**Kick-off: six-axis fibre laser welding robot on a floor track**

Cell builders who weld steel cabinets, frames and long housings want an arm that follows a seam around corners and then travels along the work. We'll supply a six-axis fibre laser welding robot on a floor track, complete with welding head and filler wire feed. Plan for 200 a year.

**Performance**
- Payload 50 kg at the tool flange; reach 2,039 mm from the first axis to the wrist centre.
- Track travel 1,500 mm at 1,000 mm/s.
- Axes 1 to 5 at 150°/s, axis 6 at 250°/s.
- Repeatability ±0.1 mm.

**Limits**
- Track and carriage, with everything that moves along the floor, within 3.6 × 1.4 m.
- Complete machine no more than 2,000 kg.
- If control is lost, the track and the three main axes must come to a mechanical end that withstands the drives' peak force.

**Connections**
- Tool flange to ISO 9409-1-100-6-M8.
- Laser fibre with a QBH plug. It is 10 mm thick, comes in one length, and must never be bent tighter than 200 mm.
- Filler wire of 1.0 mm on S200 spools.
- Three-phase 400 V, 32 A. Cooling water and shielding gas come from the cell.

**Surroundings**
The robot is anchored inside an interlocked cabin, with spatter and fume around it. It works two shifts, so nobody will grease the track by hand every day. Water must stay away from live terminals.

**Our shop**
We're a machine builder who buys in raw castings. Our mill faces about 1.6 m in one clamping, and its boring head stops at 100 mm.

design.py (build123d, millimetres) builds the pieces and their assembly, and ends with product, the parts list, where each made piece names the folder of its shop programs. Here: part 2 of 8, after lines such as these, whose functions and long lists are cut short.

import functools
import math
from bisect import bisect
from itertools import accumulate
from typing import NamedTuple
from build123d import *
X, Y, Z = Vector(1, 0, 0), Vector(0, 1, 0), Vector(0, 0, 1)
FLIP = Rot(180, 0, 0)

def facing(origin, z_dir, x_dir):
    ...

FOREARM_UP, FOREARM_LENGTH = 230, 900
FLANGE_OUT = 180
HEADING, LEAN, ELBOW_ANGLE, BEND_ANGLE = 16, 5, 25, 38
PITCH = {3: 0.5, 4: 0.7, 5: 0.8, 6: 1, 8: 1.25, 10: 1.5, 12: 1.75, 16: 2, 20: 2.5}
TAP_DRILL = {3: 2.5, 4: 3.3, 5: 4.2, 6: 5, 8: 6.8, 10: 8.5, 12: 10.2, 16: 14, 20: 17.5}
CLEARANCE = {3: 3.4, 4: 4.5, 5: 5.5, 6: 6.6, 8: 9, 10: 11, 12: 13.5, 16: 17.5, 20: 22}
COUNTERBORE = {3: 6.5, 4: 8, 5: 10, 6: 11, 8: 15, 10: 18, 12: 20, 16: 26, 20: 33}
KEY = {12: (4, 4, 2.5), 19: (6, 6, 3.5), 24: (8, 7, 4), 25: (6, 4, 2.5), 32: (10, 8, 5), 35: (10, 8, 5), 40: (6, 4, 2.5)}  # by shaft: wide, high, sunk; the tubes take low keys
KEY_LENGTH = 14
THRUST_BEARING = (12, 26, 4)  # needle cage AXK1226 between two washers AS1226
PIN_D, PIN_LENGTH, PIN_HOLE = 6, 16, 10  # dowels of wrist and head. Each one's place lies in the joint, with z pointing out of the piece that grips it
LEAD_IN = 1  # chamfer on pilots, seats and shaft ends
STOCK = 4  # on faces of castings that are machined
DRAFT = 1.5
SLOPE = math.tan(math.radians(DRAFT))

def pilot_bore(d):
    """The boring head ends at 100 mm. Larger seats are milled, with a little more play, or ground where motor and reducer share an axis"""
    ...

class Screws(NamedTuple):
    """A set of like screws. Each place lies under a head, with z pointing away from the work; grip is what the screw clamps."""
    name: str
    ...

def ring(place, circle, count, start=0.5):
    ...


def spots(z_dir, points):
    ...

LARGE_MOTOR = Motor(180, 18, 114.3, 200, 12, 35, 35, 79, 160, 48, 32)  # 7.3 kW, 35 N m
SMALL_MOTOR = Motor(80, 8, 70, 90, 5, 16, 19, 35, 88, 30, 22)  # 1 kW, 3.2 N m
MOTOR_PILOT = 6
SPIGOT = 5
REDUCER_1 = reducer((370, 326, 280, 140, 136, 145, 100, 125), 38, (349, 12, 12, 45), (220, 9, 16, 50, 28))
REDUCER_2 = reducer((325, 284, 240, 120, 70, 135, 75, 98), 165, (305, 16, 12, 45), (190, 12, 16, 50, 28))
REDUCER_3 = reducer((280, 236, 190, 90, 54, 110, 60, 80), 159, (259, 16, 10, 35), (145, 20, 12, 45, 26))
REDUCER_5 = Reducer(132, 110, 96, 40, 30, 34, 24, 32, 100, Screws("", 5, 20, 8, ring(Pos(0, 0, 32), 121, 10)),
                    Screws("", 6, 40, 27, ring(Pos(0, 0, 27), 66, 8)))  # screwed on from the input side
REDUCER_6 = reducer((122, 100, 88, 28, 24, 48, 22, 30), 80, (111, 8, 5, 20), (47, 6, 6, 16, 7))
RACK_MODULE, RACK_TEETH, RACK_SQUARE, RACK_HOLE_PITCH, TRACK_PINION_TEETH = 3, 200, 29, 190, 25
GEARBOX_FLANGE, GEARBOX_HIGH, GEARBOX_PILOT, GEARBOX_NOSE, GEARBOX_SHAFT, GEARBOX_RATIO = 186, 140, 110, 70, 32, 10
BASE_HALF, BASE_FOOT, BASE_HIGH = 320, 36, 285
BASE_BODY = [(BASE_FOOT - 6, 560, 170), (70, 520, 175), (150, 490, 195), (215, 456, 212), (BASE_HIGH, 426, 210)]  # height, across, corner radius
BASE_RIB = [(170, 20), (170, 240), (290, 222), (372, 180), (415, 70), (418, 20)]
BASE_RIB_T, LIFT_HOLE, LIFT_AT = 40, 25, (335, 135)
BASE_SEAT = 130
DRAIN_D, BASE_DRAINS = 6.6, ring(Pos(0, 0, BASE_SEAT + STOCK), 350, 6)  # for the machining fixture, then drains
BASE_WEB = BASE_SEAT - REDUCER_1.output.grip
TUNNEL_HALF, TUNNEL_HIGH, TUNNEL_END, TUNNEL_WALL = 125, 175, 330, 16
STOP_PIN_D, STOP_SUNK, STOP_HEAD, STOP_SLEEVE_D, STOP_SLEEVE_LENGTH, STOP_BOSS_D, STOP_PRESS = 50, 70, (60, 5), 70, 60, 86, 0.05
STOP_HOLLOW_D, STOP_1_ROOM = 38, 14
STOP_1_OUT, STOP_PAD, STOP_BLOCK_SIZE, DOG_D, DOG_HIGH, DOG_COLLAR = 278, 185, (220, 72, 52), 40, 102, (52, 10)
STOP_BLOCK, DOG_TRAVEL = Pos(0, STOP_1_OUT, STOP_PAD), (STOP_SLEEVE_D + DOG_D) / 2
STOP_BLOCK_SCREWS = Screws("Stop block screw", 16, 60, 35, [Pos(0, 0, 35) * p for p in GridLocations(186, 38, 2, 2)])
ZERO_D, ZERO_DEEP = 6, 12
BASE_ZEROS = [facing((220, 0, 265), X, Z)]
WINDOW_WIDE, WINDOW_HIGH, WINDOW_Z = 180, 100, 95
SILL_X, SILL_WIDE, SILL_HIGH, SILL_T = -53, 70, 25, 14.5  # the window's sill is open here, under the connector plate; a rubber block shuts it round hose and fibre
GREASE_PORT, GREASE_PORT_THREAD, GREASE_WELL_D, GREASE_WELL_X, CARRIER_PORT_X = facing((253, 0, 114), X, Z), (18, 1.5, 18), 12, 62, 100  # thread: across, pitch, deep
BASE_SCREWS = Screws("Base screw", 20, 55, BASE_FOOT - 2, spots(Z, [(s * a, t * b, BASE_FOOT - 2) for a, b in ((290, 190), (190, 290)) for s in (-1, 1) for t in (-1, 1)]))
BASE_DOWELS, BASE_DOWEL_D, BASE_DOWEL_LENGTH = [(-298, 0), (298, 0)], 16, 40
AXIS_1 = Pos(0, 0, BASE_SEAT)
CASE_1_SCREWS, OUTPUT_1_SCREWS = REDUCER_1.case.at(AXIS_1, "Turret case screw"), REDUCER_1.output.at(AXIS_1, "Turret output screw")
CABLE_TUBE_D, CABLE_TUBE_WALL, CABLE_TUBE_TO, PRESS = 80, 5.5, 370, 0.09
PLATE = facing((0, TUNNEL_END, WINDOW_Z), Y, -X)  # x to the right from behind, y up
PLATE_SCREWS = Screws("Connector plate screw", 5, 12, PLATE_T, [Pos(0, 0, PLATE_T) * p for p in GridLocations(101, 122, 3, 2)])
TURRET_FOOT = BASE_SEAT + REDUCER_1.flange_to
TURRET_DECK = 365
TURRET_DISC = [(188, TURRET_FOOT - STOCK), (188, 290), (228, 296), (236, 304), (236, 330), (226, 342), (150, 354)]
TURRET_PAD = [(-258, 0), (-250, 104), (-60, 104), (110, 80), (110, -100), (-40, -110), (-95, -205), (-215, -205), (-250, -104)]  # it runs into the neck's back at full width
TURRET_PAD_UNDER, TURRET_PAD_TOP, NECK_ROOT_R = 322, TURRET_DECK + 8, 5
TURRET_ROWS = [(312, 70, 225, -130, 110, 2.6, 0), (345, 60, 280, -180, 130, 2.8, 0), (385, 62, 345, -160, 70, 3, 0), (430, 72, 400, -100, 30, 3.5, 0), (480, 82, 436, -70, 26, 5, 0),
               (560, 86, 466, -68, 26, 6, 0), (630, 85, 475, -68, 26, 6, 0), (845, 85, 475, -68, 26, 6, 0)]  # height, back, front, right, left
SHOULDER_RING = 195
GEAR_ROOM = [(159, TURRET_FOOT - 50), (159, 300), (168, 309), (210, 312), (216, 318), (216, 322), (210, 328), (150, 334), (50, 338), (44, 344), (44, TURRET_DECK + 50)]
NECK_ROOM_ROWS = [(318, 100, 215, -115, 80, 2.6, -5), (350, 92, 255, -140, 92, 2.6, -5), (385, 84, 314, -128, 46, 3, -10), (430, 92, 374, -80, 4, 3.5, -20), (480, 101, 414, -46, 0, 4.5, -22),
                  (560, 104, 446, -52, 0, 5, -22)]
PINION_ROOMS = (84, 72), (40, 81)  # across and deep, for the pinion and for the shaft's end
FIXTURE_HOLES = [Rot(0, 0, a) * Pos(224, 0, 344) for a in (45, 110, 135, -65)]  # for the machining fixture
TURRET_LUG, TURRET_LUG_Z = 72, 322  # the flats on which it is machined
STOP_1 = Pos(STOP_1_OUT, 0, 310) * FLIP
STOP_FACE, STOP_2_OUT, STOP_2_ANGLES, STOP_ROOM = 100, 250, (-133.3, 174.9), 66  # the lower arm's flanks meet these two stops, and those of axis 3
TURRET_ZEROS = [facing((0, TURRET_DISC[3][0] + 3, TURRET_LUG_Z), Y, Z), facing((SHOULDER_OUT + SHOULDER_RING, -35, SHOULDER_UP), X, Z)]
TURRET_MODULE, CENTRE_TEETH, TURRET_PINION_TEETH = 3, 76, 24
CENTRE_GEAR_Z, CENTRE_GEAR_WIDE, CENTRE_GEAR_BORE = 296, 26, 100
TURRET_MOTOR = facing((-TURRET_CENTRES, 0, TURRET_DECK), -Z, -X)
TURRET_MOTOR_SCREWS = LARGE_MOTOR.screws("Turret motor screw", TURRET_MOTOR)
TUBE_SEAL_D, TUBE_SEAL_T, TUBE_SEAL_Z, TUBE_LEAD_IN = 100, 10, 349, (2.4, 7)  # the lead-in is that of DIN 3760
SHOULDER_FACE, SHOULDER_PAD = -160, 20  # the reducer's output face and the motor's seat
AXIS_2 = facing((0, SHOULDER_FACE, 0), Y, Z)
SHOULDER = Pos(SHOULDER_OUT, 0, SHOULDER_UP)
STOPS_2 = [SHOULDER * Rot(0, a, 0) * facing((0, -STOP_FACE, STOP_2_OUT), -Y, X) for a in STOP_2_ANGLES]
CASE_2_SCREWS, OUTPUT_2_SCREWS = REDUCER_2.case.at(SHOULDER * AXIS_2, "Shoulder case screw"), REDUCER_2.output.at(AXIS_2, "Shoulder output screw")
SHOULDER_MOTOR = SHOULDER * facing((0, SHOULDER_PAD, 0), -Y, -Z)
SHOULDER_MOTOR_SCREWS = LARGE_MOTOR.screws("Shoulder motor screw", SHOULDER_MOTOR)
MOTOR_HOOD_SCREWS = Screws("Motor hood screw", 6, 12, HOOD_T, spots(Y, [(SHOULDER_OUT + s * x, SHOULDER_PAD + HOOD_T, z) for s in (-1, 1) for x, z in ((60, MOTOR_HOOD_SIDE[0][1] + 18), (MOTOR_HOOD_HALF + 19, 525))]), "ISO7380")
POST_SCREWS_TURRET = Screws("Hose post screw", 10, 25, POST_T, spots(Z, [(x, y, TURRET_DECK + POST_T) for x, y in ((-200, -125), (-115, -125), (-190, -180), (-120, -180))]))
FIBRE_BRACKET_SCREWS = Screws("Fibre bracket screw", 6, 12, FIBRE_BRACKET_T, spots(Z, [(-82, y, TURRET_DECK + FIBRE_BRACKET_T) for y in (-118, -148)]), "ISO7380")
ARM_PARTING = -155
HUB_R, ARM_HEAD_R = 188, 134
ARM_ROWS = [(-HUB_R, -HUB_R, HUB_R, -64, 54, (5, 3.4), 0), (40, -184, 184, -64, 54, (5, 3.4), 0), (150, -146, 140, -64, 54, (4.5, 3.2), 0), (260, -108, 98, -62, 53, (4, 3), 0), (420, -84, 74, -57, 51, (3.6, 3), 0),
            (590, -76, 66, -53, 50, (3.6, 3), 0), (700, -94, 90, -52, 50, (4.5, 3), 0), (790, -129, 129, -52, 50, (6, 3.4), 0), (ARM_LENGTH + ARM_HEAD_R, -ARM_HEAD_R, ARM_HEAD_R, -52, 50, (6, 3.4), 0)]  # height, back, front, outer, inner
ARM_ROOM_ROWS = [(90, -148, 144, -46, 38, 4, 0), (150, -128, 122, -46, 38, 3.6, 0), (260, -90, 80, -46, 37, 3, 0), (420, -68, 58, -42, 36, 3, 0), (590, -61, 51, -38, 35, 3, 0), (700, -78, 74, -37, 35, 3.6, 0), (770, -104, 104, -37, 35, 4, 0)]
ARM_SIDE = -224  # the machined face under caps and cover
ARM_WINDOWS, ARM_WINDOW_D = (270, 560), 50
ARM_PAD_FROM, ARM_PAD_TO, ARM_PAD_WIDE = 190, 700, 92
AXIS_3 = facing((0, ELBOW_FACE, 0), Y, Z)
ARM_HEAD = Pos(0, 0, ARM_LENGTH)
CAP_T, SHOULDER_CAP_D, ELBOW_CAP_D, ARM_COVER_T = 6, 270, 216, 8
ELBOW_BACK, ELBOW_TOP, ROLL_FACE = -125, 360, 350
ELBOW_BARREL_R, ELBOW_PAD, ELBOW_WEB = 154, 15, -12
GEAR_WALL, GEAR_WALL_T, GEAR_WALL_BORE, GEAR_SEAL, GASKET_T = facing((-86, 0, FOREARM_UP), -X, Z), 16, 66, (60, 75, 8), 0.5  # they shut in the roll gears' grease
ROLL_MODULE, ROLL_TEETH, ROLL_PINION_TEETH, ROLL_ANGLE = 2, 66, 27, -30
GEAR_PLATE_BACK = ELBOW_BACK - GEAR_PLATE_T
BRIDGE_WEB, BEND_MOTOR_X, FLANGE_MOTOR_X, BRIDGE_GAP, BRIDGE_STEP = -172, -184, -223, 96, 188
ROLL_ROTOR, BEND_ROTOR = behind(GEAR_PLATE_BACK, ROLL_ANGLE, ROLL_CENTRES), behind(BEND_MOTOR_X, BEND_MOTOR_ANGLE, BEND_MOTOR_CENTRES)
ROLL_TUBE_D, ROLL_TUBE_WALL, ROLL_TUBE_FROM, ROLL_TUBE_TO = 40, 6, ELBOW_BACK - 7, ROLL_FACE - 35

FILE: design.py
# ---------------------------------------------------------------- forearm and wrist
FOREARM_FROM, FORK_FROM = ROLL_FACE - FOREARM_LENGTH, -255
FOREARM_FLANGE_R, FOREARM_ROOT_T, FOREARM_R, FOREARM_WALL = 74.5, 22, 59, 9
FORK_CIRCLE, DRIVER_HOLE = 134, 11
FORK_SCREWS = Screws("Fork screw", 6, 25, 13, ring(facing((FORK_FROM - 13, 0, 0), -X, Z), FORK_CIRCLE, 10))
FORK_PINS = ring(facing((FORK_FROM, 0, 0), -X, Z), FORK_CIRCLE, 2, 0)
DRIVER_HOLES = [Pos(FOREARM_FROM - p.position.X, 0, 0) * p for p in FORK_SCREWS.places]  # the fork's screws and their driver pass the rear flange
FOREARM_ZERO_DEEP = 7  # it ends short of the top output screw's thread
FOREARM_ZEROS = [facing((FOREARM_FROM + 11, 0, FOREARM_FLANGE_R + ZERO_DEEP - FOREARM_ZERO_DEEP), Z, X)]
FORK_ZEROS, BEND_ZEROS = [facing((0, -62, 66), Z, X)], [facing((0, -28, 58), Z, X), facing((122, 0, -67), -Z, X)]
CHEEK_IN, CHEEK_OUT, BEND_HALF = 45, 80, 41
FORK_NECK_ROWS = [(FORK_FROM - 5, -75, 75, -75, 75, 2), (-232, -77, 77, -75, 75, 2.1), (-200, -76, 76, -62, 62, 2.8), (-150, -72, 72, -54, 54, 3.2), (-104, -70, 70, -50, 50, 3.2)]
LEFT_CHEEK_R, RIGHT_CHEEK_R = 86, 64
LEFT_CHEEK_ROWS = [(-250, 45, 88, -57, 57, 6), (-170, 45, 88, -58, 58, 6), (-95, 45, 88, -57, 57, 6), (-55, 45, 88, -73, 73, 6), (-15, 45, 88, -85, 85, 6), (LEFT_CHEEK_R, 45, 88, -LEFT_CHEEK_R, LEFT_CHEEK_R, 6)]
RIGHT_CHEEK_ROWS = [(-212, -88, -45, -56, 56, 6), (-140, -88, -45, -57, 57, 6), (-80, -88, -45, -57, 57, 6), (-20, -88, -45, -63, 63, 6), (RIGHT_CHEEK_R, -88, -45, -RIGHT_CHEEK_R, RIGHT_CHEEK_R, 6)]
BEND_APEX, FLANGE_APEX, MITRE_BACK = -190, -145, 40
FORK_ROOM_D, FORK_ROOM_END = 57, -126
AXIS_5 = facing((0, BEND_HALF, 0), Y, X)
CASE_5_SCREWS, OUTPUT_5_SCREWS = REDUCER_5.case.at(AXIS_5, "Bend case screw"), REDUCER_5.output.at(AXIS_5, "Bend output screw")
BEND_CROSS, FLANGE_CROSS, FLANGE_PIVOT = facing((BEND_APEX, 0, 0), Y, X), facing((FLANGE_APEX, 0, 0), -Y, X), facing((0, 0, 0), -Y, X)  # z outward from each apex
CROSS_D, CROSS_FROM, CROSS_TO = 12, 14, 102
CARTRIDGE_D, CARTRIDGE_FLANGE, CARTRIDGE_SEAT, CARTRIDGE_END = 58, 82, 67, 75
CARTRIDGE_SCREWS = Screws("", 5, 16, CARTRIDGE_END - CARTRIDGE_SEAT, ring(Pos(0, 0, CARTRIDGE_END), 71, 4))
BEND_CARTRIDGE_SCREWS, FLANGE_CARTRIDGE_SCREWS = CARTRIDGE_SCREWS.at(BEND_CROSS, "Bend cartridge screw"), CARTRIDGE_SCREWS.at(FLANGE_CROSS, "Flange cartridge screw")
TRUNNION_PILOT, TRUNNION_COLLAR, TRUNNION_BEARING_Z = 38, 71, 58
TRUNNION_FROM, TRUNNION_RING_Z = BEND_HALF - 8, BEND_HALF - 4  # its pilot has an O-ring like the cartridges'
TRUNNION_SCREWS = Screws("Trunnion screw", 5, 40, 28, ring(Pos(0, 0, BEND_HALF + 28), 51, 4))
COVER_RIM, WRIST_COVER_HIGH, WRIST_COVER_WALL = 6, 31, 4
LEFT_COVER, RIGHT_COVER = (BEND_APEX, 80, 51), (FLANGE_APEX, 57, 51)  # the pulleys' distance, and the radius round each
LEFT_COVER_SCREWS = Screws("Left cover screw", 4, 14, COVER_RIM - 1, spots(Y, [(x, CHEEK_OUT + COVER_RIM - 1, s * z) for x, z in ((64, 37), (-15, 72), (-110, 44), (-222, 33)) for s in (-1, 1)]))
RIGHT_COVER_SCREWS = Screws("Right cover screw", 4, 14, COVER_RIM - 1, spots(-Y, [(x, -CHEEK_OUT - COVER_RIM + 1, s * z) for x, z in ((38, 33), (-70, 44), (-177, 33)) for s in (-1, 1)]))
TUBE_SHAFT_D, TUBE_SHAFT_BORE, TUBE_SHAFT_FROM, TUBE_SHAFT_TO = 25, 15, GEAR_PLATE_BACK - 23 - FOREARM_LENGTH, BEND_APEX - 19
INNER_SHAFT_FROM, INNER_SHAFT_TO, BUSH_D, BUSH_LENGTH = FLANGE_MOTOR_X + 36 - FOREARM_LENGTH, -114, 16, 10
# A needle bush is pressed into a reamed seat near each end of the tube shaft, with a lip seal outside it. Between them the inner shaft whirls at 5,600 rpm, and it turns at 3,333.
BUSH_SEAT_DEEP, BUSH_WAY_D, BUSH_WAY_DEEP, BUSH_SEAL = 90, 16.5, 74, (CROSS_D, BUSH_D, 3)
CROSS_SEAL, CROSS_WAY, FOREARM_SEAL = (CROSS_D, 22, 7), 20, (TUBE_SHAFT_D, 52, 7)  # these keep the wrist's grease from the belts and the forearm
CARTRIDGE_CORD, CARTRIDGE_GROOVE = 2, (58, 3, 1.5)  # where, wide and deep
PULLEY_WIDE, BELT_WIDE, BELT_PITCH, FORK_PULLEY_TEETH, REAR_PULLEY_TEETH = 20, 16, 5, 24, 30  # T5
IDLER_D, IDLER_HUB, IDLER_THROW, BELT_LIFT, BELT_TOOTH = 30, 24, 5, 7, 1.6  # turning the eccentric hub sets the lift
IDLER_ALONG = (102, 68)  # from the cross shaft, left and right
IDLER_OUT = FORK_PULLEY_TEETH * BELT_PITCH / (2 * math.pi) - BELT_TOOTH + BELT_LIFT - IDLER_D / 2 - 0.1
IDLERS = [cross * Pos(x, IDLER_OUT, CHEEK_OUT) for cross, x in zip((BEND_CROSS, FLANGE_CROSS), IDLER_ALONG)]
IDLER_SCREW = Screws("", 5, 25, 16, [Pos(IDLER_THROW, 0, 16)])
LEFT_IDLER_SCREW, RIGHT_IDLER_SCREW = (IDLER_SCREW.at(p, f"{side} idler screw") for p, side in zip(IDLERS, ("Left", "Right")))
BEND_NOSE, FLANGE_FACE = 130, 160
BEND_ROWS = [(-56, -46, 46, -56, 56, 5), (20, -46, 46, -56, 56, 5), (55, -43, 43, -53, 53, 4), (82, -42, 42, -50, 50, 3), (95, -50, 50, -54, 54, 2.3), (110, -61, 61, -61, 61, 2), (BEND_NOSE + 5, -62, 62, -62, 62, 2)]
AXIS_6 = facing((FLANGE_FACE, 0, 0), -X, Z)
CASE_6_SCREWS, OUTPUT_6_SCREWS = REDUCER_6.case.at(AXIS_6, "Flange case screw"), REDUCER_6.output.at(AXIS_6, "Tool flange screw")
TOOL_D, TOOL_CIRCLE, TOOL_RECESS, TOOL_RECESS_DEEP, TOOL_DOWEL = 125, 100, 63, 6, 8  # ISO 9409-1-100-6-M8
TOOL_ZEROS = [facing((-TOOL_D / 2 - 4, 0, -9), -X, Z)]

# ---------------------------------------------------------------- welding head
BEAM_OUT, FOCUS = 280, 432
ADAPTER_T, HEAD_BRACKET_T = 25, 24
HEAD_BRACKET_FROM = FLANGE_OUT + ADAPTER_T
TOOL_FACE = facing((FLANGE_OUT, 0, 0), X, Z)
TOOL_SCREWS = Screws("Head screw", 8, 55, 40, ring(Pos(0, 0, 40), TOOL_CIRCLE, 6))
TOOL_DOWEL_AT, TOOL_DOWEL_LENGTH = Pos(TOOL_CIRCLE / 2, 0, -10), 50
BACK_PLATE_T, BACK_PLATE_HALF, HEAD_TOP, BACK_PLATE_TO = 12, 66, -170, 245
BODY_FROM, BODY_TO, BODY_HALF, BODY_DEEP, BEAM_BORE = 100, 290, 45, 50, 40
BACK_PLATE_FACE = BEAM_OUT - BODY_DEEP
BACK_PLATE_SCREWS = Screws("Back plate screw", 6, 20, 5, spots(Z, [(HEAD_BRACKET_FROM + HEAD_BRACKET_T / 2, y, BACK_PLATE_FACE - 7) for y in (-39, -13, 13, 39)]))
BODY_SCREWS = Screws("Head body screw", 6, 25, BACK_PLATE_T, spots(-Z, [(x, s * 34, BACK_PLATE_FACE - BACK_PLATE_T) for x in (130, 180) for s in (-1, 1)]))
BRACKET_PINS = spots(Z, [(HEAD_BRACKET_FROM + HEAD_BRACKET_T / 2, s * 54, BACK_PLATE_FACE - BACK_PLATE_T) for s in (-1, 1)])
BODY_PINS = spots(-Z, [(x, 0, BACK_PLATE_FACE) for x in (112, 196)])


def on_beam(x, way=X):
    return facing((x, 0, BEAM_OUT), way, Z)


# The fibre ends 92 mm before the collimating lens; the beam runs on at 24 mm, and meets the work 294 mm beyond the focus lens.
WEAVER_D, WEAVER_HIGH, LENS_D, LENS_T, COLLIMATOR_SEAT, FOCUS_SEAT = 88, 70, 50, 8, 20, 38
COLLIMATOR_F, FOCUS_F, FIBRE_END, LENS_CORD, LENS_GAP = 100, 300, 12, 2, 1.5  # an O-ring presses each lens on its seat
WEAVER_SPIGOT = 3  # centres the weaving unit in both lens seats
COLLIMATOR_D, COLLIMATOR_HIGH, COLLIMATOR_FLANGE = 60, 100, 10
COLLIMATOR = on_beam(BODY_FROM - WEAVER_HIGH, -X)
OPTICS_SCREWS = Screws("Optics screw", 5, 90, WEAVER_HIGH + COLLIMATOR_FLANGE, ring(Pos(0, 0, COLLIMATOR_FLANGE), 75, 4))
QBH_D, QBH_HIGH = 36, 62
QBH_PORTS = [facing((0, s * 28, 26), Y * s, X) for s in (-1, 1)]  # the water takes the stray light's heat, and the collimator's through the socket's flange
QBH_CONTACT = facing((QBH_D / 2 + 6, 0, 26), X, Z)
QBH_SCREWS = Screws("Fibre socket screw", 4, 12, 5, ring(Pos(0, 0, 5), 48, 4))
DRAWER_WIDE, DRAWER_T, DRAWER_BORE, GLASS_D, GLASS_T = 58, 14, 38, LENS_D, 3
# A spring-loaded PTFE seal is gripped in the drawer's pocket. It holds the glass down, and its sloping lip slides in under the lead-ins of slot and bore to shut the lens in
GLASS_SEAL_BORE, GLASS_SEAL_HIGH, GLASS_SEAL_SQUEEZE, DRAWER_LEAD_WIDE = 43, 3, 0.2, 44
DRAWER_SCREW = Screws("Drawer screw", 4, 14, 6, spots(-Y, [(BODY_TO - DRAWER_T / 2, -BODY_HALF - 6, BEAM_OUT + s * 36) for s in (-1, 1)]))
HOLDER_LENGTH, NOZZLE_THREAD, NOZZLE_TIP = 75, 20, 420
HOLDER_SCREWS = Screws("Nozzle holder screw", 5, 16, 8, spots(Z, [(s * 36, t * 14, 8) for s in (-1, 1) for t in (-1, 1)]))
HOLDER_PINS = ring(Location(), 74, 2, 0)
PORT_THREAD, PORT_SEAT = 11, 16
GAS_PORT = facing((0, -24.5, 22), -Y, X)  # on a spot face, for the fitting's sealing ring
WATER_PORTS = [facing((215, s * BODY_HALF, BEAM_OUT + 34), Y * s, X) for s in (-1, 1)]
HEAD_COVER_T, HEAD_COVER_FRONT, HEAD_COVER_TO, HEAD_LID_T, HEAD_LID_KNEE, HEAD_SLOPE = 1.5, 348, 118, 2.5, 320, 60
HEAD_COVER_SCREWS = [Screws(f"Head cover {side} screw", 4, 10, HEAD_COVER_T, spots(Y * s, [(x, s * (BACK_PLATE_HALF + HEAD_COVER_T), BACK_PLATE_FACE - BACK_PLATE_T / 2) for x in (-145, -25, 95)]), "ISO7380") for side, s in (("right", -1), ("left", 1))]
HEAD_FITTING = on_beam(HEAD_TOP - HEAD_LID_T / 2, -X)
CAMERA_COVER_SIZE = (104, 110, 70)
CAMERA_COVER = Pos(182, 0, BEAM_OUT + BODY_DEEP)
CAMERA_COVER_SCREWS = Screws("Camera cover screw", 4, 10, HEAD_COVER_T, spots(Z, [(s * (CAMERA_COVER_SIZE[0] / 2 + 13), t * 32, HEAD_COVER_T) for s in (-1, 1) for t in (-1, 1)]), "ISO7380")
CAMERA_SCREWS = Screws("Camera screw", 4, 12, 4, spots(Z, [(s * 18, 4, 4) for s in (-1, 1)]))
CAMERA_EYE, CAMERA_LOOK_AHEAD, CAMERA_SQUARE, CAMERA_LENGTH = Vector(44, 30, 32), 10, 26, 60  # beside the wire's plane, and aimed at the seam just ahead of the spot
CAMERA_SIGHT = Vector(FOCUS, 0, BEAM_OUT + CAMERA_LOOK_AHEAD) - CAMERA_COVER.position - CAMERA_EYE
CAMERA = facing(CAMERA_EYE, CAMERA_SIGHT, CAMERA_SIGHT.cross(Z))
CAMERA_LEAD_Z, CAMERA_HOLE, CAMERA_LEAD = 13, 12, 5
CAMERA_GROMMET = CAMERA_COVER * facing((-CAMERA_COVER_SIZE[0] / 2, 0, CAMERA_LEAD_Z), -X, Z)
WIRE_ANGLE, WIRE_GUIDE_OUT, GUIDE_BRACKET_T, GUIDE_BRACKET_WIDE = 35, 125, 4, 50
GUIDE_NECK, GUIDE_SLOT = 18, 4  # the camera looks past the neck; the slots aim the wire
WIRE_GUIDE = Pos(FOCUS, 0, BEAM_OUT) * Rot(0, WIRE_ANGLE - 90, 0) * Pos(0, 0, WIRE_GUIDE_OUT)  # z points back along the wire
GUIDE_SCREWS = Screws("Guide bracket screw", 4, 12, GUIDE_BRACKET_T, spots(Z, [(BODY_TO - 21, s * 17.5, BEAM_OUT + BODY_DEEP + GUIDE_BRACKET_T) for s in (-1, 1)]))

PLUG_SIZE, FINE_PITCH, PLUG_THREAD, PLUG_SEAT, PLUG_SUNK = 10, 1, 14, 18, 6  # grease plugs M10 x 1, DIN 906 and DIN 908: where each sits, and how deep its passage goes
PLUG_DRILL = PLUG_SIZE - FINE_PITCH
TURRET_PLUGS = [(facing((-22, s * 72, TURRET_DECK), Z, X), 34) for s in (-1, 1)] + [(SHOULDER * facing((s * 130, SHOULDER_PAD - PLUG_SUNK, 0), Y, X), 28) for s in (-1, 1)]
ELBOW_PLUGS = [(facing((s * 98, ELBOW_PAD, -30), Y, X), 29) for s in (-1, 1)]
ROLL_PLUGS = [(facing((-98, s * 99, 235), Y * s, X), 24) for s in (-1, 1)]  # inlet and outlet of each of the wrist's three gear rooms
FORK_PLUGS = [(facing((-165, 0, s * 59), Z * s, X), 33) for s in (-1, 1)]
BEND_PLUGS = [(facing((0, 0, s * 58), Z * s, X), 29) for s in (-1, 1)]

# ---------------------------------------------------------------- wheels on shafts: z along the shaft from the hub's end, x toward the key


class Mitre(NamedTuple):
    module: float
    teeth: int
    face: int
    hub_d: int
    bore: int


LARGE_MITRE, CROSS_MITRE, SMALL_MITRE = Mitre(2, 26, 11, 42, 25), Mitre(2, 26, 11, 26, 12), Mitre(1.5, 22, 7, 26, 12)
MITRE_KEY, MITRE_SET, PULLEY_KEY = 11, 6, 9
OUTWARD = Pos(0, 0, MITRE_BACK) * FLIP
TUBE_MITRE = facing((BEND_APEX - MITRE_BACK, 0, 0), X, -Z)
INNER_MITRE = facing((FLANGE_APEX - MITRE_BACK, 0, 0), X, Z)
INPUT_PHASE = Rot(0, 0, BEND_ANGLE % (360 / SMALL_MITRE.teeth))
INPUT_MITRE = facing((MITRE_BACK, 0, 0), -X, Z) * INPUT_PHASE
FORK_PULLEY, FORK_BOSS, REAR_BOSS = Pos(0, 0, CARTRIDGE_END), 7, 3
TUBE_PULLEY = facing((GEAR_PLATE_BACK - FOREARM_LENGTH, 0, 0), -X, -Z)
MOTOR_PULLEY = BEND_ROTOR * Pos(0, 0, GEAR_PLATE_BACK - BEND_MOTOR_X - PULLEY_WIDE - 2 * REAR_BOSS)
# A thrust bearing at each end of the tube shaft locates the inner shaft both ways. The inner mitre bears on the front one, through a spacer that is ground
# to set the mesh; the coupling is set against the rear one, with 0.03 of end float
THRUST_PLACES = [facing((TUBE_SHAFT_TO, 0, 0), X, Z), facing((TUBE_SHAFT_FROM, 0, 0), -X, Z)]
MITRE_SPACER_D, MITRE_SPACER = 24, INNER_MITRE.position.X - TUBE_SHAFT_TO - THRUST_BEARING[2]
COUPLING, COUPLING_LENGTH, COUPLING_D, COUPLING_STEP = THRUST_PLACES[1] * Pos(0, 0, THRUST_BEARING[2]), 38, 34, 15.5
TUBE_SHAFT, INNER_SHAFT = facing((TUBE_SHAFT_FROM, 0, 0), X, -Z), facing((INNER_SHAFT_FROM, 0, 0), X, Z)
TUBE_SHAFT_KEYS = [PULLEY_WIDE - PULLEY_KEY, TUBE_MITRE.position.X + MITRE_KEY - TUBE_SHAFT_FROM]
TUBE_SHAFT_ENDS = [FLIP, Pos(0, 0, TUBE_SHAFT_TO - TUBE_SHAFT_FROM)]
INNER_SHAFT_KEYS = [7.8, INNER_MITRE.position.X + MITRE_KEY - INNER_SHAFT_FROM]
ROLL_TUBE_KEYS = [20, ROLL_TUBE_TO - ROLL_TUBE_FROM - 14]
CROSS_KEYS = [MITRE_BACK - MITRE_KEY, CARTRIDGE_END + FORK_BOSS + PULLEY_KEY]


class Spur(NamedTuple):
    """A spur wheel with its hub from z = 0 and its teeth above."""
    module: int
    teeth: int
    wide: int
    hub_d: int
    hub: int
    bore: int
    lead: float = LEAD_IN / 2


BACKLASH = 0.12
TURRET_PINION_SIZE = Spur(TURRET_MODULE, TURRET_PINION_TEETH, 30, 60, 20, LARGE_MOTOR.shaft)
ROLL_PINION_SIZE = Spur(ROLL_MODULE, ROLL_PINION_TEETH, 19, 38, 13, SMALL_MOTOR.shaft)
ROLL_GEAR_SIZE = Spur(ROLL_MODULE, ROLL_TEETH, 18, GEAR_SEAL[0], 30, ROLL_TUBE_D, 2)  # the seal runs on its hub
TRACK_PINION_SIZE = Spur(RACK_MODULE, TRACK_PINION_TEETH, 30, 56, 14, GEARBOX_SHAFT)
CENTRE_GEAR_SIZE = Spur(TURRET_MODULE, CENTRE_TEETH, CENTRE_GEAR_WIDE, 0, 0, CENTRE_GEAR_BORE)
SET_SCREW = {12: (4, 6), 19: (5, 8), 25: (5, 8), 32: (6, 10), 35: (6, 10), 40: (6, 10)}  # by shaft: thread, length
PLAY, MILLED_PLAY = 0.03, 0.15  # off a turned or ground spigot, and off a milled one
SEAT_OVER = 0.0105  # on shafts that carry bearings, k5
SEAT_UNDER, DOWEL_UNDER = 0.015, 0.03  # off bores that grip a bearing (N7) or a dowel


# ================================================================ shapes that many pieces use
def section(x, y0, y1, z0, z1, n, mid, slope):
    """The outline across X at x: y0 to y1 wide at height mid, z0 to z1 high. n: 2 an ellipse, 6 nearly square. Both halves lean in from mid by the draft."""
    y, half, edges = (y0 + y1) / 2, (y1 - y0) / 2, []
    for high, power in zip((z1 - mid, z0 - mid), n):
        lean = min(slope * abs(high), 0.6 * half)
        turns = [k * math.pi / 400 for k in range(401)]
        rise = [abs(math.sin(t)) ** (2 / power) if 0 < k < 400 else 0 for k, t in enumerate(turns)]
        fine = [Vector(x, y + (half - lean * r) * math.copysign(abs(math.cos(t)) ** (2 / power), math.cos(t)), mid + high * r) for t, r in zip(turns, rise)]
        run = [0, *accumulate((b - a).length for a, b in zip(fine, fine[1:]))]
        marks = [(bisect(run, s := run[-1] * k / 12) - 1, s) for k in range(1, 12)]
        points = [fine[0], *(fine[i] + (fine[i + 1] - fine[i]) * ((s - run[i]) / (run[i + 1] - run[i])) for i, s in marks), fine[-1]]
        ways = [Vector(0, -lean, way * high).normalized() * (run[-1] / 12) for way in (1, -1)]
        edges.append(Edge.make_spline(points, ways, parameters=list(range(13)), scale=False))
    return Wire(edges)


def rounded(s, depth, how):
    """Rows that close the end s over depth: a "dome", a barrel about "y" or "z", or "flat" with an edge of that radius."""
    x, y0, y1, z0, z1, n, mid = s
    y, out = (y0 + y1) / 2, []
    for f in (0.12, 0.2, 0.3, 0.4, 0.5, 0.6, 0.7, 0.8, 0.87, 0.93, 0.97, 0.99, 1):
        fy, fz = {"dome": (f, f), "y": (1, f), "z": (f, 1 - (1 - f) ** 4 * 1.3), "flat": (1, 1)}[how]
        edge = abs(depth) * (1 - f) * (how == "flat")
        out.append((x + depth * (1 - math.sqrt((1 - f * f) / (1 - 0.12 ** 2))), y + (y0 - y) * fy + edge, y + (y1 - y) * fy - edge, mid + (z0 - mid) * fz + edge, mid + (z1 - mid) * fz - edge, n, mid))
    return out


def even(rows):
    """Rows at even steps, on curves that pass through the given ones and never overshoot them."""
    flat = [(*r[:5], *(r[5] if isinstance(r[5], tuple) else (r[5], r[5])), r[6]) for r in rows]
    steps = [math.hypot(b[0] - a[0], max(abs(v - u) for u, v in zip(a[1:5], b[1:5]))) for a, b in zip(flat, flat[1:])]
    rates = [[(v - u) / h for u, v in zip(a, b)] for a, b, h in zip(flat, flat[1:], steps)]
    slopes = [rates[0], *([2 * p * q / (p + q) if p * q > 0 else 0 for p, q in zip(a, b)] for a, b in zip(rates, rates[1:])), rates[-1]]
    out, count = [], min(max(round(sum(steps) / 15), 20), 40)
    for i in range(count):
        s, k = i * sum(steps) / (count - 1), 0
        while k < len(steps) - 1 and s > steps[k]:
            s, k = s - steps[k], k + 1
        t, h = s / steps[k], steps[k]
        r = [(1 + 2 * t) * (1 - t) ** 2 * a + t * (1 - t) ** 2 * h * p + t * t * (3 - 2 * t) * b + t * t * (t - 1) * h * q for a, b, p, q in zip(flat[k], flat[k + 1], slopes[k], slopes[k + 1])]
        out.append((*r[:5], (r[5], r[6]), r[7]))
    return out


def body(rows, start=None, end=None, draft=DRAFT, at=Plane.XY):
    """A smooth solid along X through rows (x, y0, y1, z0, z1, n, mid). start, end: (depth, how) closes that end round."""
    rows = [(*r[:6], r[6] if len(r) > 6 else (r[3] + r[4]) / 2) for r in rows]
    if start:
        rows = rounded(rows[0], *start) + rows[1:]
    if end:
        rows = rows[:-1] + rounded(rows[-1], -end[0], end[1])[::-1]
    rows = even(rows)
    near = [(rows[max(k - 1, 0)], rows[min(k + 1, len(rows) - 1)]) for k in range(len(rows))]
    steep = [min(math.hypot(1, max(abs(b[1] - a[1]), abs(b[2] - a[2])) / (b[0] - a[0])), 4) for a, b in near]
    return Solid.make_loft([at * section(*r, math.tan(math.radians(draft)) * s) for r, s in zip(rows, steep)])


def outline(points, plane=Plane.XY, radius=0):
    """A closed sketch through points, with its corners rounded."""
    with BuildSketch(plane) as sketch:
        with BuildLine():
            Polyline(*points, close=True)
        make_face()
        if radius:
            fillet(sketch.vertices(), radius)
    return sketch.sketch


def turned(points, place=Location()):
    """A solid of revolution from (radius, height) points, about the z of place."""
    with BuildPart() as solid:
        revolve(outline(points, Plane.XZ), Axis.Z)
    return place * solid.part


def solid_of(points, place=Location()):
    """The same, filled to the axis."""
    return turned([(0, points[0][1]), *points, (0, points[-1][1])], place)


def seat(d, deep, place, lead=LEAD_IN, above=12):
    """What a bore with a lead-in takes away below the face z = 0 of place."""
    return solid_of([(d / 2, -deep), (d / 2, -lead), (d / 2 + lead, 0), (d / 2 + lead, above)], place)


def skim(d, place, above=30):
    """What facing takes away above z = 0 of place."""
    return solid_of([(d / 2, 0), (d / 2, above)], place)


def drilled(d, deep, top=0):
    return [(0, -deep - 0.3 * d), (d / 2, -deep), (d / 2, top), (0, top)]


def thread_depth(screws):
    return math.ceil(screws.length - screws.grip + 1.5 * PITCH[screws.d])


def tapped(screws, through=0):
    """The holes that these screws go into; through: the wall's thickness if they pass it."""
    d, deep = screws.d, thread_depth(screws)
    tool = solid_of([(d / 2, -through - 1), (d / 2, 0)]) if through else turned(drilled(TAP_DRILL[d], deep + math.ceil(2 * PITCH[d]), -deep)[:-1] + [(d / 2, -deep), (d / 2, 0), (0, 0)])
    return [p * Pos(0, 0, -screws.grip) * tool for p in screws.places]


def passing(screws, sunk=0):
    """The holes that these screws pass; sunk: the height of the counterbore."""
    r, head = CLEARANCE[screws.d] / 2, COUNTERBORE[screws.d] / 2
    tool = solid_of([(r, -screws.grip - 1), (r, 0)] + [(head, 0), (head, sunk)] * bool(sunk))
    return [p * tool for p in screws.places]


def plug_holes(plugs):
    return [turned([(0, -deep), (PLUG_DRILL / 2, -deep), (PLUG_DRILL / 2, -PLUG_THREAD), (PLUG_SIZE / 2, -PLUG_THREAD), (PLUG_SIZE / 2, 0), (0, 0)], place) for place, deep in plugs]


def pin_holes(pins, tight=False):
    """The holes of these dowels in the piece that grips them, or in the one that slips over them."""
    return [turned(drilled(PIN_D - DOWEL_UNDER * tight, PIN_HOLE), p if tight else p * FLIP) for p in pins]


def zero_holes(places):
    return [turned(drilled(ZERO_D, ZERO_DEEP), p) for p in places]


def stop_seat(place, room=8):
    return [skim(STOP_BOSS_D + 6, place, room), seat(STOP_PIN_D, STOP_SUNK + 1, place, above=1)]


def stop_boss(place, deep, d=STOP_BOSS_D):
    """A boss with its stock, which widens by the draft toward its root."""
    return solid_of([(d / 2 + 0.04 * deep, -deep), (d / 2, STOCK - 1), (10, STOCK)], place)


def side_boss(place, high=STOP_FACE, d=STOP_BOSS_D):
    """The same, reaching across to the parting and closed beyond it."""
    return [stop_boss(place, high, d), solid_of([(d / 2 + 0.04 * high, 0), (d / 2, 6)], place * Pos(0, 0, -high) * FLIP)]


def stop_hollow(place):
    """The pin's seat as it is cast, so that the boss doesn't sink."""
    return solid_of([(STOP_HOLLOW_D / 2, STOCK - STOP_SUNK), (STOP_HOLLOW_D / 2 + 4, STOP_ROOM)], place)


def round_groove(r, z, wide, deep):
    """For an O-ring on a spigot of this radius, or in a bore if deep is negative."""
    mouth = r + math.copysign(1, deep)
    return turned([(r - deep, z - wide / 2), (mouth, z - wide / 2), (mouth, z + wide / 2), (r - deep, z + wide / 2)])


def keyway_to(bore):
    wide, high, sunk = KEY[bore]
    return bore / 2 + high - sunk + 0.3


def keyed_bore(bore, z0, z1):
    with BuildPart() as tool:
        with BuildSketch(Plane.XY.offset(z0)):
            Circle(bore / 2)
            Rectangle(keyway_to(bore), KEY[bore][0], align=(Align.MIN, Align.CENTER))
        extrude(amount=z1 - z0)
    return tool.part


def key_place(shaft, z):
    """On the floor of a shaft's keyway, with x along the shaft."""
    return facing((shaft / 2 - KEY[shaft][2], 0, z), X, Z)


def key_shape(shaft, length=KEY_LENGTH):
    with BuildPart() as key:
        with BuildSketch():
            SlotOverall(length, KEY[shaft][0])
        extrude(amount=KEY[shaft][1])
    return key.part


def set_place(bore, z, length):
    """The top of a set screw that bears on the shaft, a quarter turn from the key."""
    return facing((0, bore / 2 + length, z), Y, X)


def set_hole(d, z, reach):
    return solid_of([(d / 2, 0), (d / 2, reach)], facing((0, 0, z), Y, X))


def bend_radius(t):
    return t if t < 3 else 1.5 * t


def strip(points, t, plane):
    """The section of bent sheet whose middle runs through points."""
    with BuildLine() as middle:
        FilletPolyline(*points, radius=bend_radius(t) + t / 2)
    faces = [Face(Wire.make_polygon([e @ 0 + n, e @ 1 + n, e @ 1 - n, e @ 0 - n])) if e.geom_type == GeomType.LINE else
             Face.revolve(Edge.make_line(e @ 0 + n, e @ 0 - n), math.degrees(e.length / e.radius), Axis(e.arc_center, (e @ 0 - e.arc_center).cross(e % 0)))
             for e in middle.edges() for n in [(e % 0).cross(Z) * (t / 2)]]
    return plane * Sketch([f if f.normal_at().Z > 0 else -f for f in faces]).fuse().clean()


def hat(side, t, foot):
    """The middle of a hood that stands on two feet."""
    (x0, z), (x1, _) = side[0], side[-1]
    return [(x0 - foot, z + t / 2), (x0, z + t / 2), *side[1:-1], (x1, z + t / 2), (x1 + foot, z + t / 2)]


def hat_box(size, t, foot):
    """A box folded from one blank: a hat along x, with two sides turned down from its top."""
    (long, wide, high), corner = size, bend_radius(t) + 1.5 * t
    with BuildPart() as box:
        extrude(strip(hat([(-long / 2, 0), (-long / 2, high), (long / 2, high), (long / 2, 0)], t, foot), t, Plane.XZ), amount=wide / 2 - corner, both=True)
        extrude(strip([(-wide / 2, 1), (-wide / 2, high), (wide / 2, high), (wide / 2, 1)], t, Plane.YZ), amount=long / 2 - corner, both=True)
    return box.part


def wedge(low, high, reach, place=Location()):
    """All between z = low and high at y = 0, closing in by the draft toward y = ±reach."""
    with BuildPart() as solid:
        extrude(outline([(0, low), (reach, low + reach * SLOPE), (reach, high - reach * SLOPE), (0, high), (-reach, high - reach * SLOPE), (-reach, low + reach * SLOPE)], Plane.YZ), amount=1000, both=True)
    return place * solid.part


def teeth(size):
    """The outline of an involute spur wheel of 20 degrees, with a tooth on +x."""
    m, count = size.module, size.teeth
    pitch, base = m * count / 2, m * count / 2 * math.cos(math.radians(20))
    involute = lambda r: math.tan(a := math.acos(min(base / r, 1))) - a
    half = lambda r: (math.pi * m / 2 - BACKLASH) / (2 * pitch) + involute(pitch) - involute(r)
    root, tip = pitch - 1.25 * m, pitch + m
    low, edges = max(base, root + 0.3 * m), []
    for k in range(count):
        at = lambda r, a: Vector(r, 0).rotate(Axis.Z, math.degrees(a) + 360 * k / count)
        gap, foot = math.pi / count, half(low) + 0.2 * m / root
        edges += [Edge.make_line(at(root, -foot), at(low, -half(low))), Edge.make_three_point_arc(*(at(r, -half(r)) for r in (low, pitch, tip))),
                  Edge.make_three_point_arc(at(tip, -half(tip)), at(tip, 0), at(tip, half(tip))), Edge.make_three_point_arc(*(at(r, half(r)) for r in (tip, pitch, low))),
                  Edge.make_line(at(low, half(low)), at(root, foot)), Edge.make_three_point_arc(at(root, foot), at(root, gap), at(root, 2 * gap - foot))]
    return Face(Wire(edges))


# ================================================================ castings
ARM_PLANE = Plane((0, ARM_PARTING, 0), Z, Y)
UPRIGHT = Plane((0, 0, 0), Z, Y)
ALONG_X = facing((0, 0, 0), X, Z)


def tapered(plane, wide, long, high, radius, taper=2, at=(0, 0)):
    with BuildPart() as solid:
        with BuildSketch(plane), Locations(at):
            RectangleRounded(wide, long, radius)
        extrude(amount=high, taper=taper)
    return solid.part


@functools.cache
def base_casting():
    with BuildPart() as base:
        add(tapered(Plane.XY.offset(-STOCK), 2 * BASE_HALF, 2 * BASE_HALF, BASE_FOOT + STOCK, 24, 3))
        fillet(base.edges().group_by(Axis.Z)[-1], 5)
        for z, across, corner in BASE_BODY:
            with BuildSketch(Plane.XY.offset(z)):
                RectangleRounded(across, across, corner)
        loft()
        with BuildPart(mode=Mode.PRIVATE) as rib:  # lifting ribs, thinner toward the top
            extrude(outline(BASE_RIB, Plane.XZ, 14), amount=BASE_RIB_T, both=True)
            extrude(outline([(-BASE_RIB_T / 2 - 5, 0), (BASE_RIB_T / 2 + 5, 0), (BASE_RIB_T / 2 - 6, BASE_HIGH), (-BASE_RIB_T / 2 + 6, BASE_HIGH)], Plane.YZ), amount=500, mode=Mode.INTERSECT)
        add([Rot(0, 0, 45 + 90 * k) * rib.part for k in range(4)])
        add(tapered(Plane.XY.offset(-STOCK), 2 * TUNNEL_HALF + 12, 200, STOP_PAD + 2 * STOCK, 10, 1, (0, TUNNEL_END + 5.5 - 100)))
    return base.part

@functools.cache
def base_core():
    """The cable room under the web with its tunnel and window, and the reducer's well above. Prints at both ends."""
    with BuildPart() as core:
        for rows in ([(-44, 496, 160), (-STOCK, 500, 160), (70, 480, 155), (BASE_WEB - 2, 464, 164)], [(BASE_SEAT + STOCK, 456, 172), (215, 418, 194), (BASE_HIGH, 392, 194), (BASE_HIGH + 40, 388, 192)]):
            for z, across, corner in rows:
                with BuildSketch(Plane.XY.offset(z)):
                    RectangleRounded(across, across, corner)
            loft(ruled=True)
        fillet([e for e in core.edges() if BASE_WEB - 3 < e.bounding_box().min.Z and e.bounding_box().max.Z < BASE_SEAT + STOCK + 1], 10)
        add(solid_of([(CABLE_TUBE_D / 2 - 4, BASE_WEB - 5), (CABLE_TUBE_D / 2 - 5, BASE_SEAT + 8)]))
        add(tapered(Plane.XY.offset(-44), 2 * (TUNNEL_HALF - TUNNEL_WALL), 70, TUNNEL_HIGH - TUNNEL_WALL + 44, 14, 0.5, (0, TUNNEL_END - TUNNEL_WALL - 33)))
        add(tapered(Plane.XY.offset(-44), 2 * (TUNNEL_HALF - TUNNEL_WALL) - 8, 110, BASE_WEB + 36, 14, 0.5, (0, 235)))
        with BuildSketch(Plane(PLATE).offset(10)):
            RectangleRounded(WINDOW_WIDE, WINDOW_HIGH, 12)
        extrude(amount=-TUNNEL_WALL - 16)
        tail = tapered(Plane.XY.offset(-STOCK), WINDOW_WIDE + 10, 80, WINDOW_Z + WINDOW_HIGH / 2 + 8, 5, 1, (0, TUNNEL_END))
        add(tail.split(Plane.XZ.offset(-TUNNEL_END - 2), keep=Keep.BOTTOM))  # the window's print reaches down to the parting
        with Locations((SILL_X, TUNNEL_END - TUNNEL_WALL - 6, -STOCK)):
            Box(SILL_WIDE, TUNNEL_WALL + 12, WINDOW_Z, align=(Align.CENTER, Align.MIN, Align.MIN))
    return core.part


def lifting_holes():
    return [Rot(0, 0, 45 + 90 * k) * facing((LIFT_AT[0], BASE_RIB_T / 2 + 1, LIFT_AT[1]), Y, X) for k in range(4)]


GREASE_WELL = Pos(GREASE_WELL_X, 0, BASE_SEAT - SPIGOT - 1)
GREASE_WELL_DEEP, GREASE_WAY = GREASE_WELL.position.Z - GREASE_PORT.position.Z, GREASE_PORT.position.X - GREASE_WELL_X
STOP_PAD_FACED = [(-140, STOP_1_OUT - 39), (140, STOP_1_OUT - 39), (140, TUNNEL_END + 10), (-140, TUNNEL_END + 10)]


def make_base():
    with BuildPart() as base:
        add(base_casting())
        add(base_core(), mode=Mode.SUBTRACT)
        add([through(DRAIN_D, p, BASE_SEAT - BASE_WEB + 8) for p in BASE_DRAINS], mode=Mode.SUBTRACT)
        split(bisect_by=Plane.XY)
        split(bisect_by=Plane.XZ.offset(-TUNNEL_END))
        add(skim(REDUCER_1.output_d + 8, AXIS_1), mode=Mode.SUBTRACT)
        add(seat(pilot_bore(REDUCER_1.spigot_d), SPIGOT + 1, AXIS_1, above=1), mode=Mode.SUBTRACT)
        add(seat(CABLE_TUBE_D, 30, AXIS_1 * Pos(0, 0, -SPIGOT - 1), above=1), mode=Mode.SUBTRACT)
        extrude(outline(STOP_PAD_FACED, Plane.XY.offset(STOP_PAD)), amount=2 * STOCK, mode=Mode.SUBTRACT)
        add(passing(OUTPUT_1_SCREWS, 8) + passing(BASE_SCREWS, 8) + tapped(PLATE_SCREWS.at(PLATE)), mode=Mode.SUBTRACT)
        add(tapped(STOP_BLOCK_SCREWS.at(STOP_BLOCK), STOP_PAD - TUNNEL_HIGH + TUNNEL_WALL + 2) + zero_holes(BASE_ZEROS), mode=Mode.SUBTRACT)
        add([solid_of([(BASE_DOWEL_D / 2, -1), (BASE_DOWEL_D / 2, BASE_FOOT + 1)], Pos(p)) for p in BASE_DOWELS], mode=Mode.SUBTRACT)
        add([solid_of([(LIFT_HOLE / 2, -BASE_RIB_T - 4), (LIFT_HOLE / 2, 2)], p) for p in lifting_holes()], mode=Mode.SUBTRACT)
        size, pitch, deep = GREASE_PORT_THREAD
        add([turned(drilled(size - pitch, GREASE_WAY), GREASE_PORT), skim(size, GREASE_PORT * Pos(0, 0, -deep)), turned(drilled(GREASE_WELL_D, GREASE_WELL_DEEP, 1), GREASE_WELL)], mode=Mode.SUBTRACT)
    return base.part


@functools.cache
def turret_casting():
    ring_face = SHOULDER_FACE + REDUCER_2.flange_to
    with BuildPart() as turret:
        add(turned([(0, TURRET_FOOT - STOCK - 6), *TURRET_DISC, (0, 362)]))
        with BuildPart(mode=Mode.PRIVATE) as pad:  # seat of motor 1, the seal and the hose post
            extrude(outline(TURRET_PAD, Plane.XY.offset(TURRET_PAD_UNDER - 10), 20), amount=100)
            add(wedge(TURRET_PAD_UNDER, TURRET_PAD_TOP, 220), mode=Mode.INTERSECT)
        add(pad.part)
        add([tapered(Plane((0, 0, TURRET_LUG_Z), X, Y * s), TURRET_LUG + 4, TURRET_LUG, TURRET_DISC[3][0] + 1, 8, 1) for s in (-1, 1)])
        add(body(TURRET_ROWS, end=(SHOULDER_RING, "z"), draft=2 * DRAFT, at=UPRIGHT))
        root = turret.vertices().sort_by_distance((0, 0, TURRET_PAD_TOP))[0]  # where the neck's back rises from the pad
        fillet([e for e in turret.edges().filter_by(GeomType.BSPLINE) if root in e.vertices()], NECK_ROOT_R)
        add(solid_of([(172, ring_face - STOCK - 4), (178, -30), (150, -10)], SHOULDER * facing((0, 0, 0), Y, Z)))
        add([stop_boss(STOP_1, 70), *side_boss(STOPS_2[0]), *side_boss(STOPS_2[1])])
        add([solid_of([(12, 0), (16, 20)], place) for place, _ in TURRET_PLUGS[2:]] + [stop_hollow(stop) for stop in STOPS_2], mode=Mode.SUBTRACT)
    return turret.part


@functools.cache
def turret_cores():
    """The gear room with the hollow of the neck, and the room of reducer 2. Each has prints at both ends."""
    axis, r = SHOULDER * facing((0, 0, 0), Y, Z), REDUCER_2.body_d / 2 - 4
    with BuildPart() as room:
        add(body(NECK_ROOM_ROWS, at=UPRIGHT, draft=0))
        add([solid_of([(184, -100), (184, 100)], axis), skim(STOP_BOSS_D - 6, STOP_1 * FLIP, STOP_SUNK + 14)], mode=Mode.SUBTRACT)
        add([solid_of([(STOP_BOSS_D / 2 + 10, -STOP_SUNK - 14), (STOP_BOSS_D / 2 + 18, STOP_ROOM + 20)], p) for p in STOPS_2], mode=Mode.SUBTRACT)
        add(turned([(0, GEAR_ROOM[0][1] - 6), *GEAR_ROOM, (0, GEAR_ROOM[-1][1] + 2)]))
    return room.part, solid_of([(r - 2, -110), (r, -70), (r, -32), (r + 4, -28), (164, -27), (168, -23), (168, -16), (164, -12), (56, -12), (53, -9), (53, 30), (51, 70)], axis)


TURRET_FACED = [(-275, -225), (-52, -225), (-52, 120), (-275, 120)]
SHOULDER_FACED = [(40, 432), (520, 432), (520, 870), (40, 870)]
TUBE_SEAL_MOUTH = Pos(0, 0, GEAR_ROOM[-3][1]) * FLIP
TUBE_SEAL_DEEP = TUBE_SEAL_Z + TUBE_SEAL_T - GEAR_ROOM[-3][1]


def make_turret():
    ring_face, foot = SHOULDER * AXIS_2 * Pos(0, 0, REDUCER_2.flange_to) * FLIP, Pos(0, 0, TURRET_FOOT) * FLIP
    with BuildPart() as turret:
        add(turret_casting())
        add(list(turret_cores()), mode=Mode.SUBTRACT)
        split(bisect_by=Plane.XY.offset(TURRET_FOOT))
        extrude(outline(TURRET_FACED, Plane.XY.offset(TURRET_DECK)), amount=14, mode=Mode.SUBTRACT)
        extrude(outline(SHOULDER_FACED, Plane.XZ.offset(-SHOULDER_PAD)), amount=-30, mode=Mode.SUBTRACT)
        add(skim(370, ring_face), mode=Mode.SUBTRACT)
        add(seat(pilot_bore(REDUCER_1.body_d), REDUCER_1.length - REDUCER_1.flange_to + 2, foot), mode=Mode.SUBTRACT)
        add(seat(REDUCER_2.body_d, REDUCER_2.length - REDUCER_2.flange_to + 3, ring_face), mode=Mode.SUBTRACT)
        add(seat(LARGE_MOTOR.pilot, SHOULDER_PAD + 13, SHOULDER_MOTOR * FLIP), mode=Mode.SUBTRACT)
        add(seat(pilot_bore(LARGE_MOTOR.pilot), MOTOR_PILOT + 2, TURRET_MOTOR * FLIP), mode=Mode.SUBTRACT)
        for d, deep in PINION_ROOMS:
            add(skim(d, TURRET_MOTOR, deep), mode=Mode.SUBTRACT)
        add([through(DRAIN_D, p, 52) for p in FIXTURE_HOLES], mode=Mode.SUBTRACT)
        add([*stop_seat(STOP_1, STOP_1_ROOM), *stop_seat(STOPS_2[0]), *stop_seat(STOPS_2[1], STOP_ROOM), *zero_holes(TURRET_ZEROS)], mode=Mode.SUBTRACT)
        add([seat(TUBE_SEAL_D, TUBE_SEAL_DEEP, TUBE_SEAL_MOUTH, above=4)] + [skim(PLUG_SEAT, p, 12) for p, _ in TURRET_PLUGS[:2]], mode=Mode.SUBTRACT)
        add([h for s in (CASE_1_SCREWS, CASE_2_SCREWS, TURRET_MOTOR_SCREWS, SHOULDER_MOTOR_SCREWS, MOTOR_HOOD_SCREWS, POST_SCREWS_TURRET, FIBRE_BRACKET_SCREWS) for h in tapped(s)] + plug_holes(TURRET_PLUGS), mode=Mode.SUBTRACT)
    return turret.part


ARM_HUBS = [(AXIS_2, REDUCER_2, SHOULDER_CAP_D), (ARM_HEAD * AXIS_3, REDUCER_3, ELBOW_CAP_D)]


@functools.cache
def arm_casting():
    with BuildPart() as arm:
        add(body(ARM_ROWS, start=(HUB_R, "z"), end=(ARM_HEAD_R, "z"), at=ARM_PLANE))
        with BuildSketch(Plane.XZ.offset(-ARM_PARTING + 30)), Locations((0, (ARM_PAD_FROM + ARM_PAD_TO) / 2)):
            SlotOverall(ARM_PAD_TO - ARM_PAD_FROM + 14, ARM_PAD_WIDE + 14, rotation=90)
        extrude(amount=ARM_PARTING - 30 - ARM_SIDE + STOCK, taper=9)
        for axis, unit, cap_d in ARM_HUBS:
            add(solid_of([(cap_d / 2 + 1, ARM_SIDE - axis.position.Y - STOCK), (cap_d / 2 + 10, -20)], axis))
            add(solid_of([(unit.body_d / 2 - 1, STOCK + 1), (unit.body_d / 2 + 3, 9), (unit.body_d / 2 + 5, 75)], axis), mode=Mode.SUBTRACT)
    return arm.part


@functools.cache
def arm_cores():
    """The shank's hollow, with a print through each window, and the room under each cap."""
    hubs = []
    for axis, unit, cap_d in ARM_HUBS:
        side, floor, mouth, eye = ARM_SIDE - axis.position.Y, -unit.output.grip - 2, cap_d / 2 - 19, unit.spigot_d / 2 - 4
        room = [(mouth, side + 18), (mouth + 4, side + 21), (mouth + 22, side + 23), (mouth + 26, floor - 4), (mouth + 22, floor)] if unit is REDUCER_2 else [(mouth, floor - 5), (mouth - 5, floor)]
        hubs.append(solid_of([(mouth - 2, side - 35), (mouth, side - STOCK), *room, (eye, floor), (eye, STOCK + 1), (eye - 2, 35)], axis))
    with BuildPart() as core:
        add(body(ARM_ROOM_ROWS, at=ARM_PLANE))
        add([solid_of([(unit.body_d / 2 + 16, -90), (unit.body_d / 2 + 16, 90)], axis) for axis, unit, _ in ARM_HUBS], mode=Mode.SUBTRACT)
        add([solid_of([(ARM_WINDOW_D / 2 + 1, 12), (ARM_WINDOW_D / 2 - 3, 125)], facing((0, ARM_PARTING, z), -Y, Z)) for z in ARM_WINDOWS])
    return core.part, *hubs
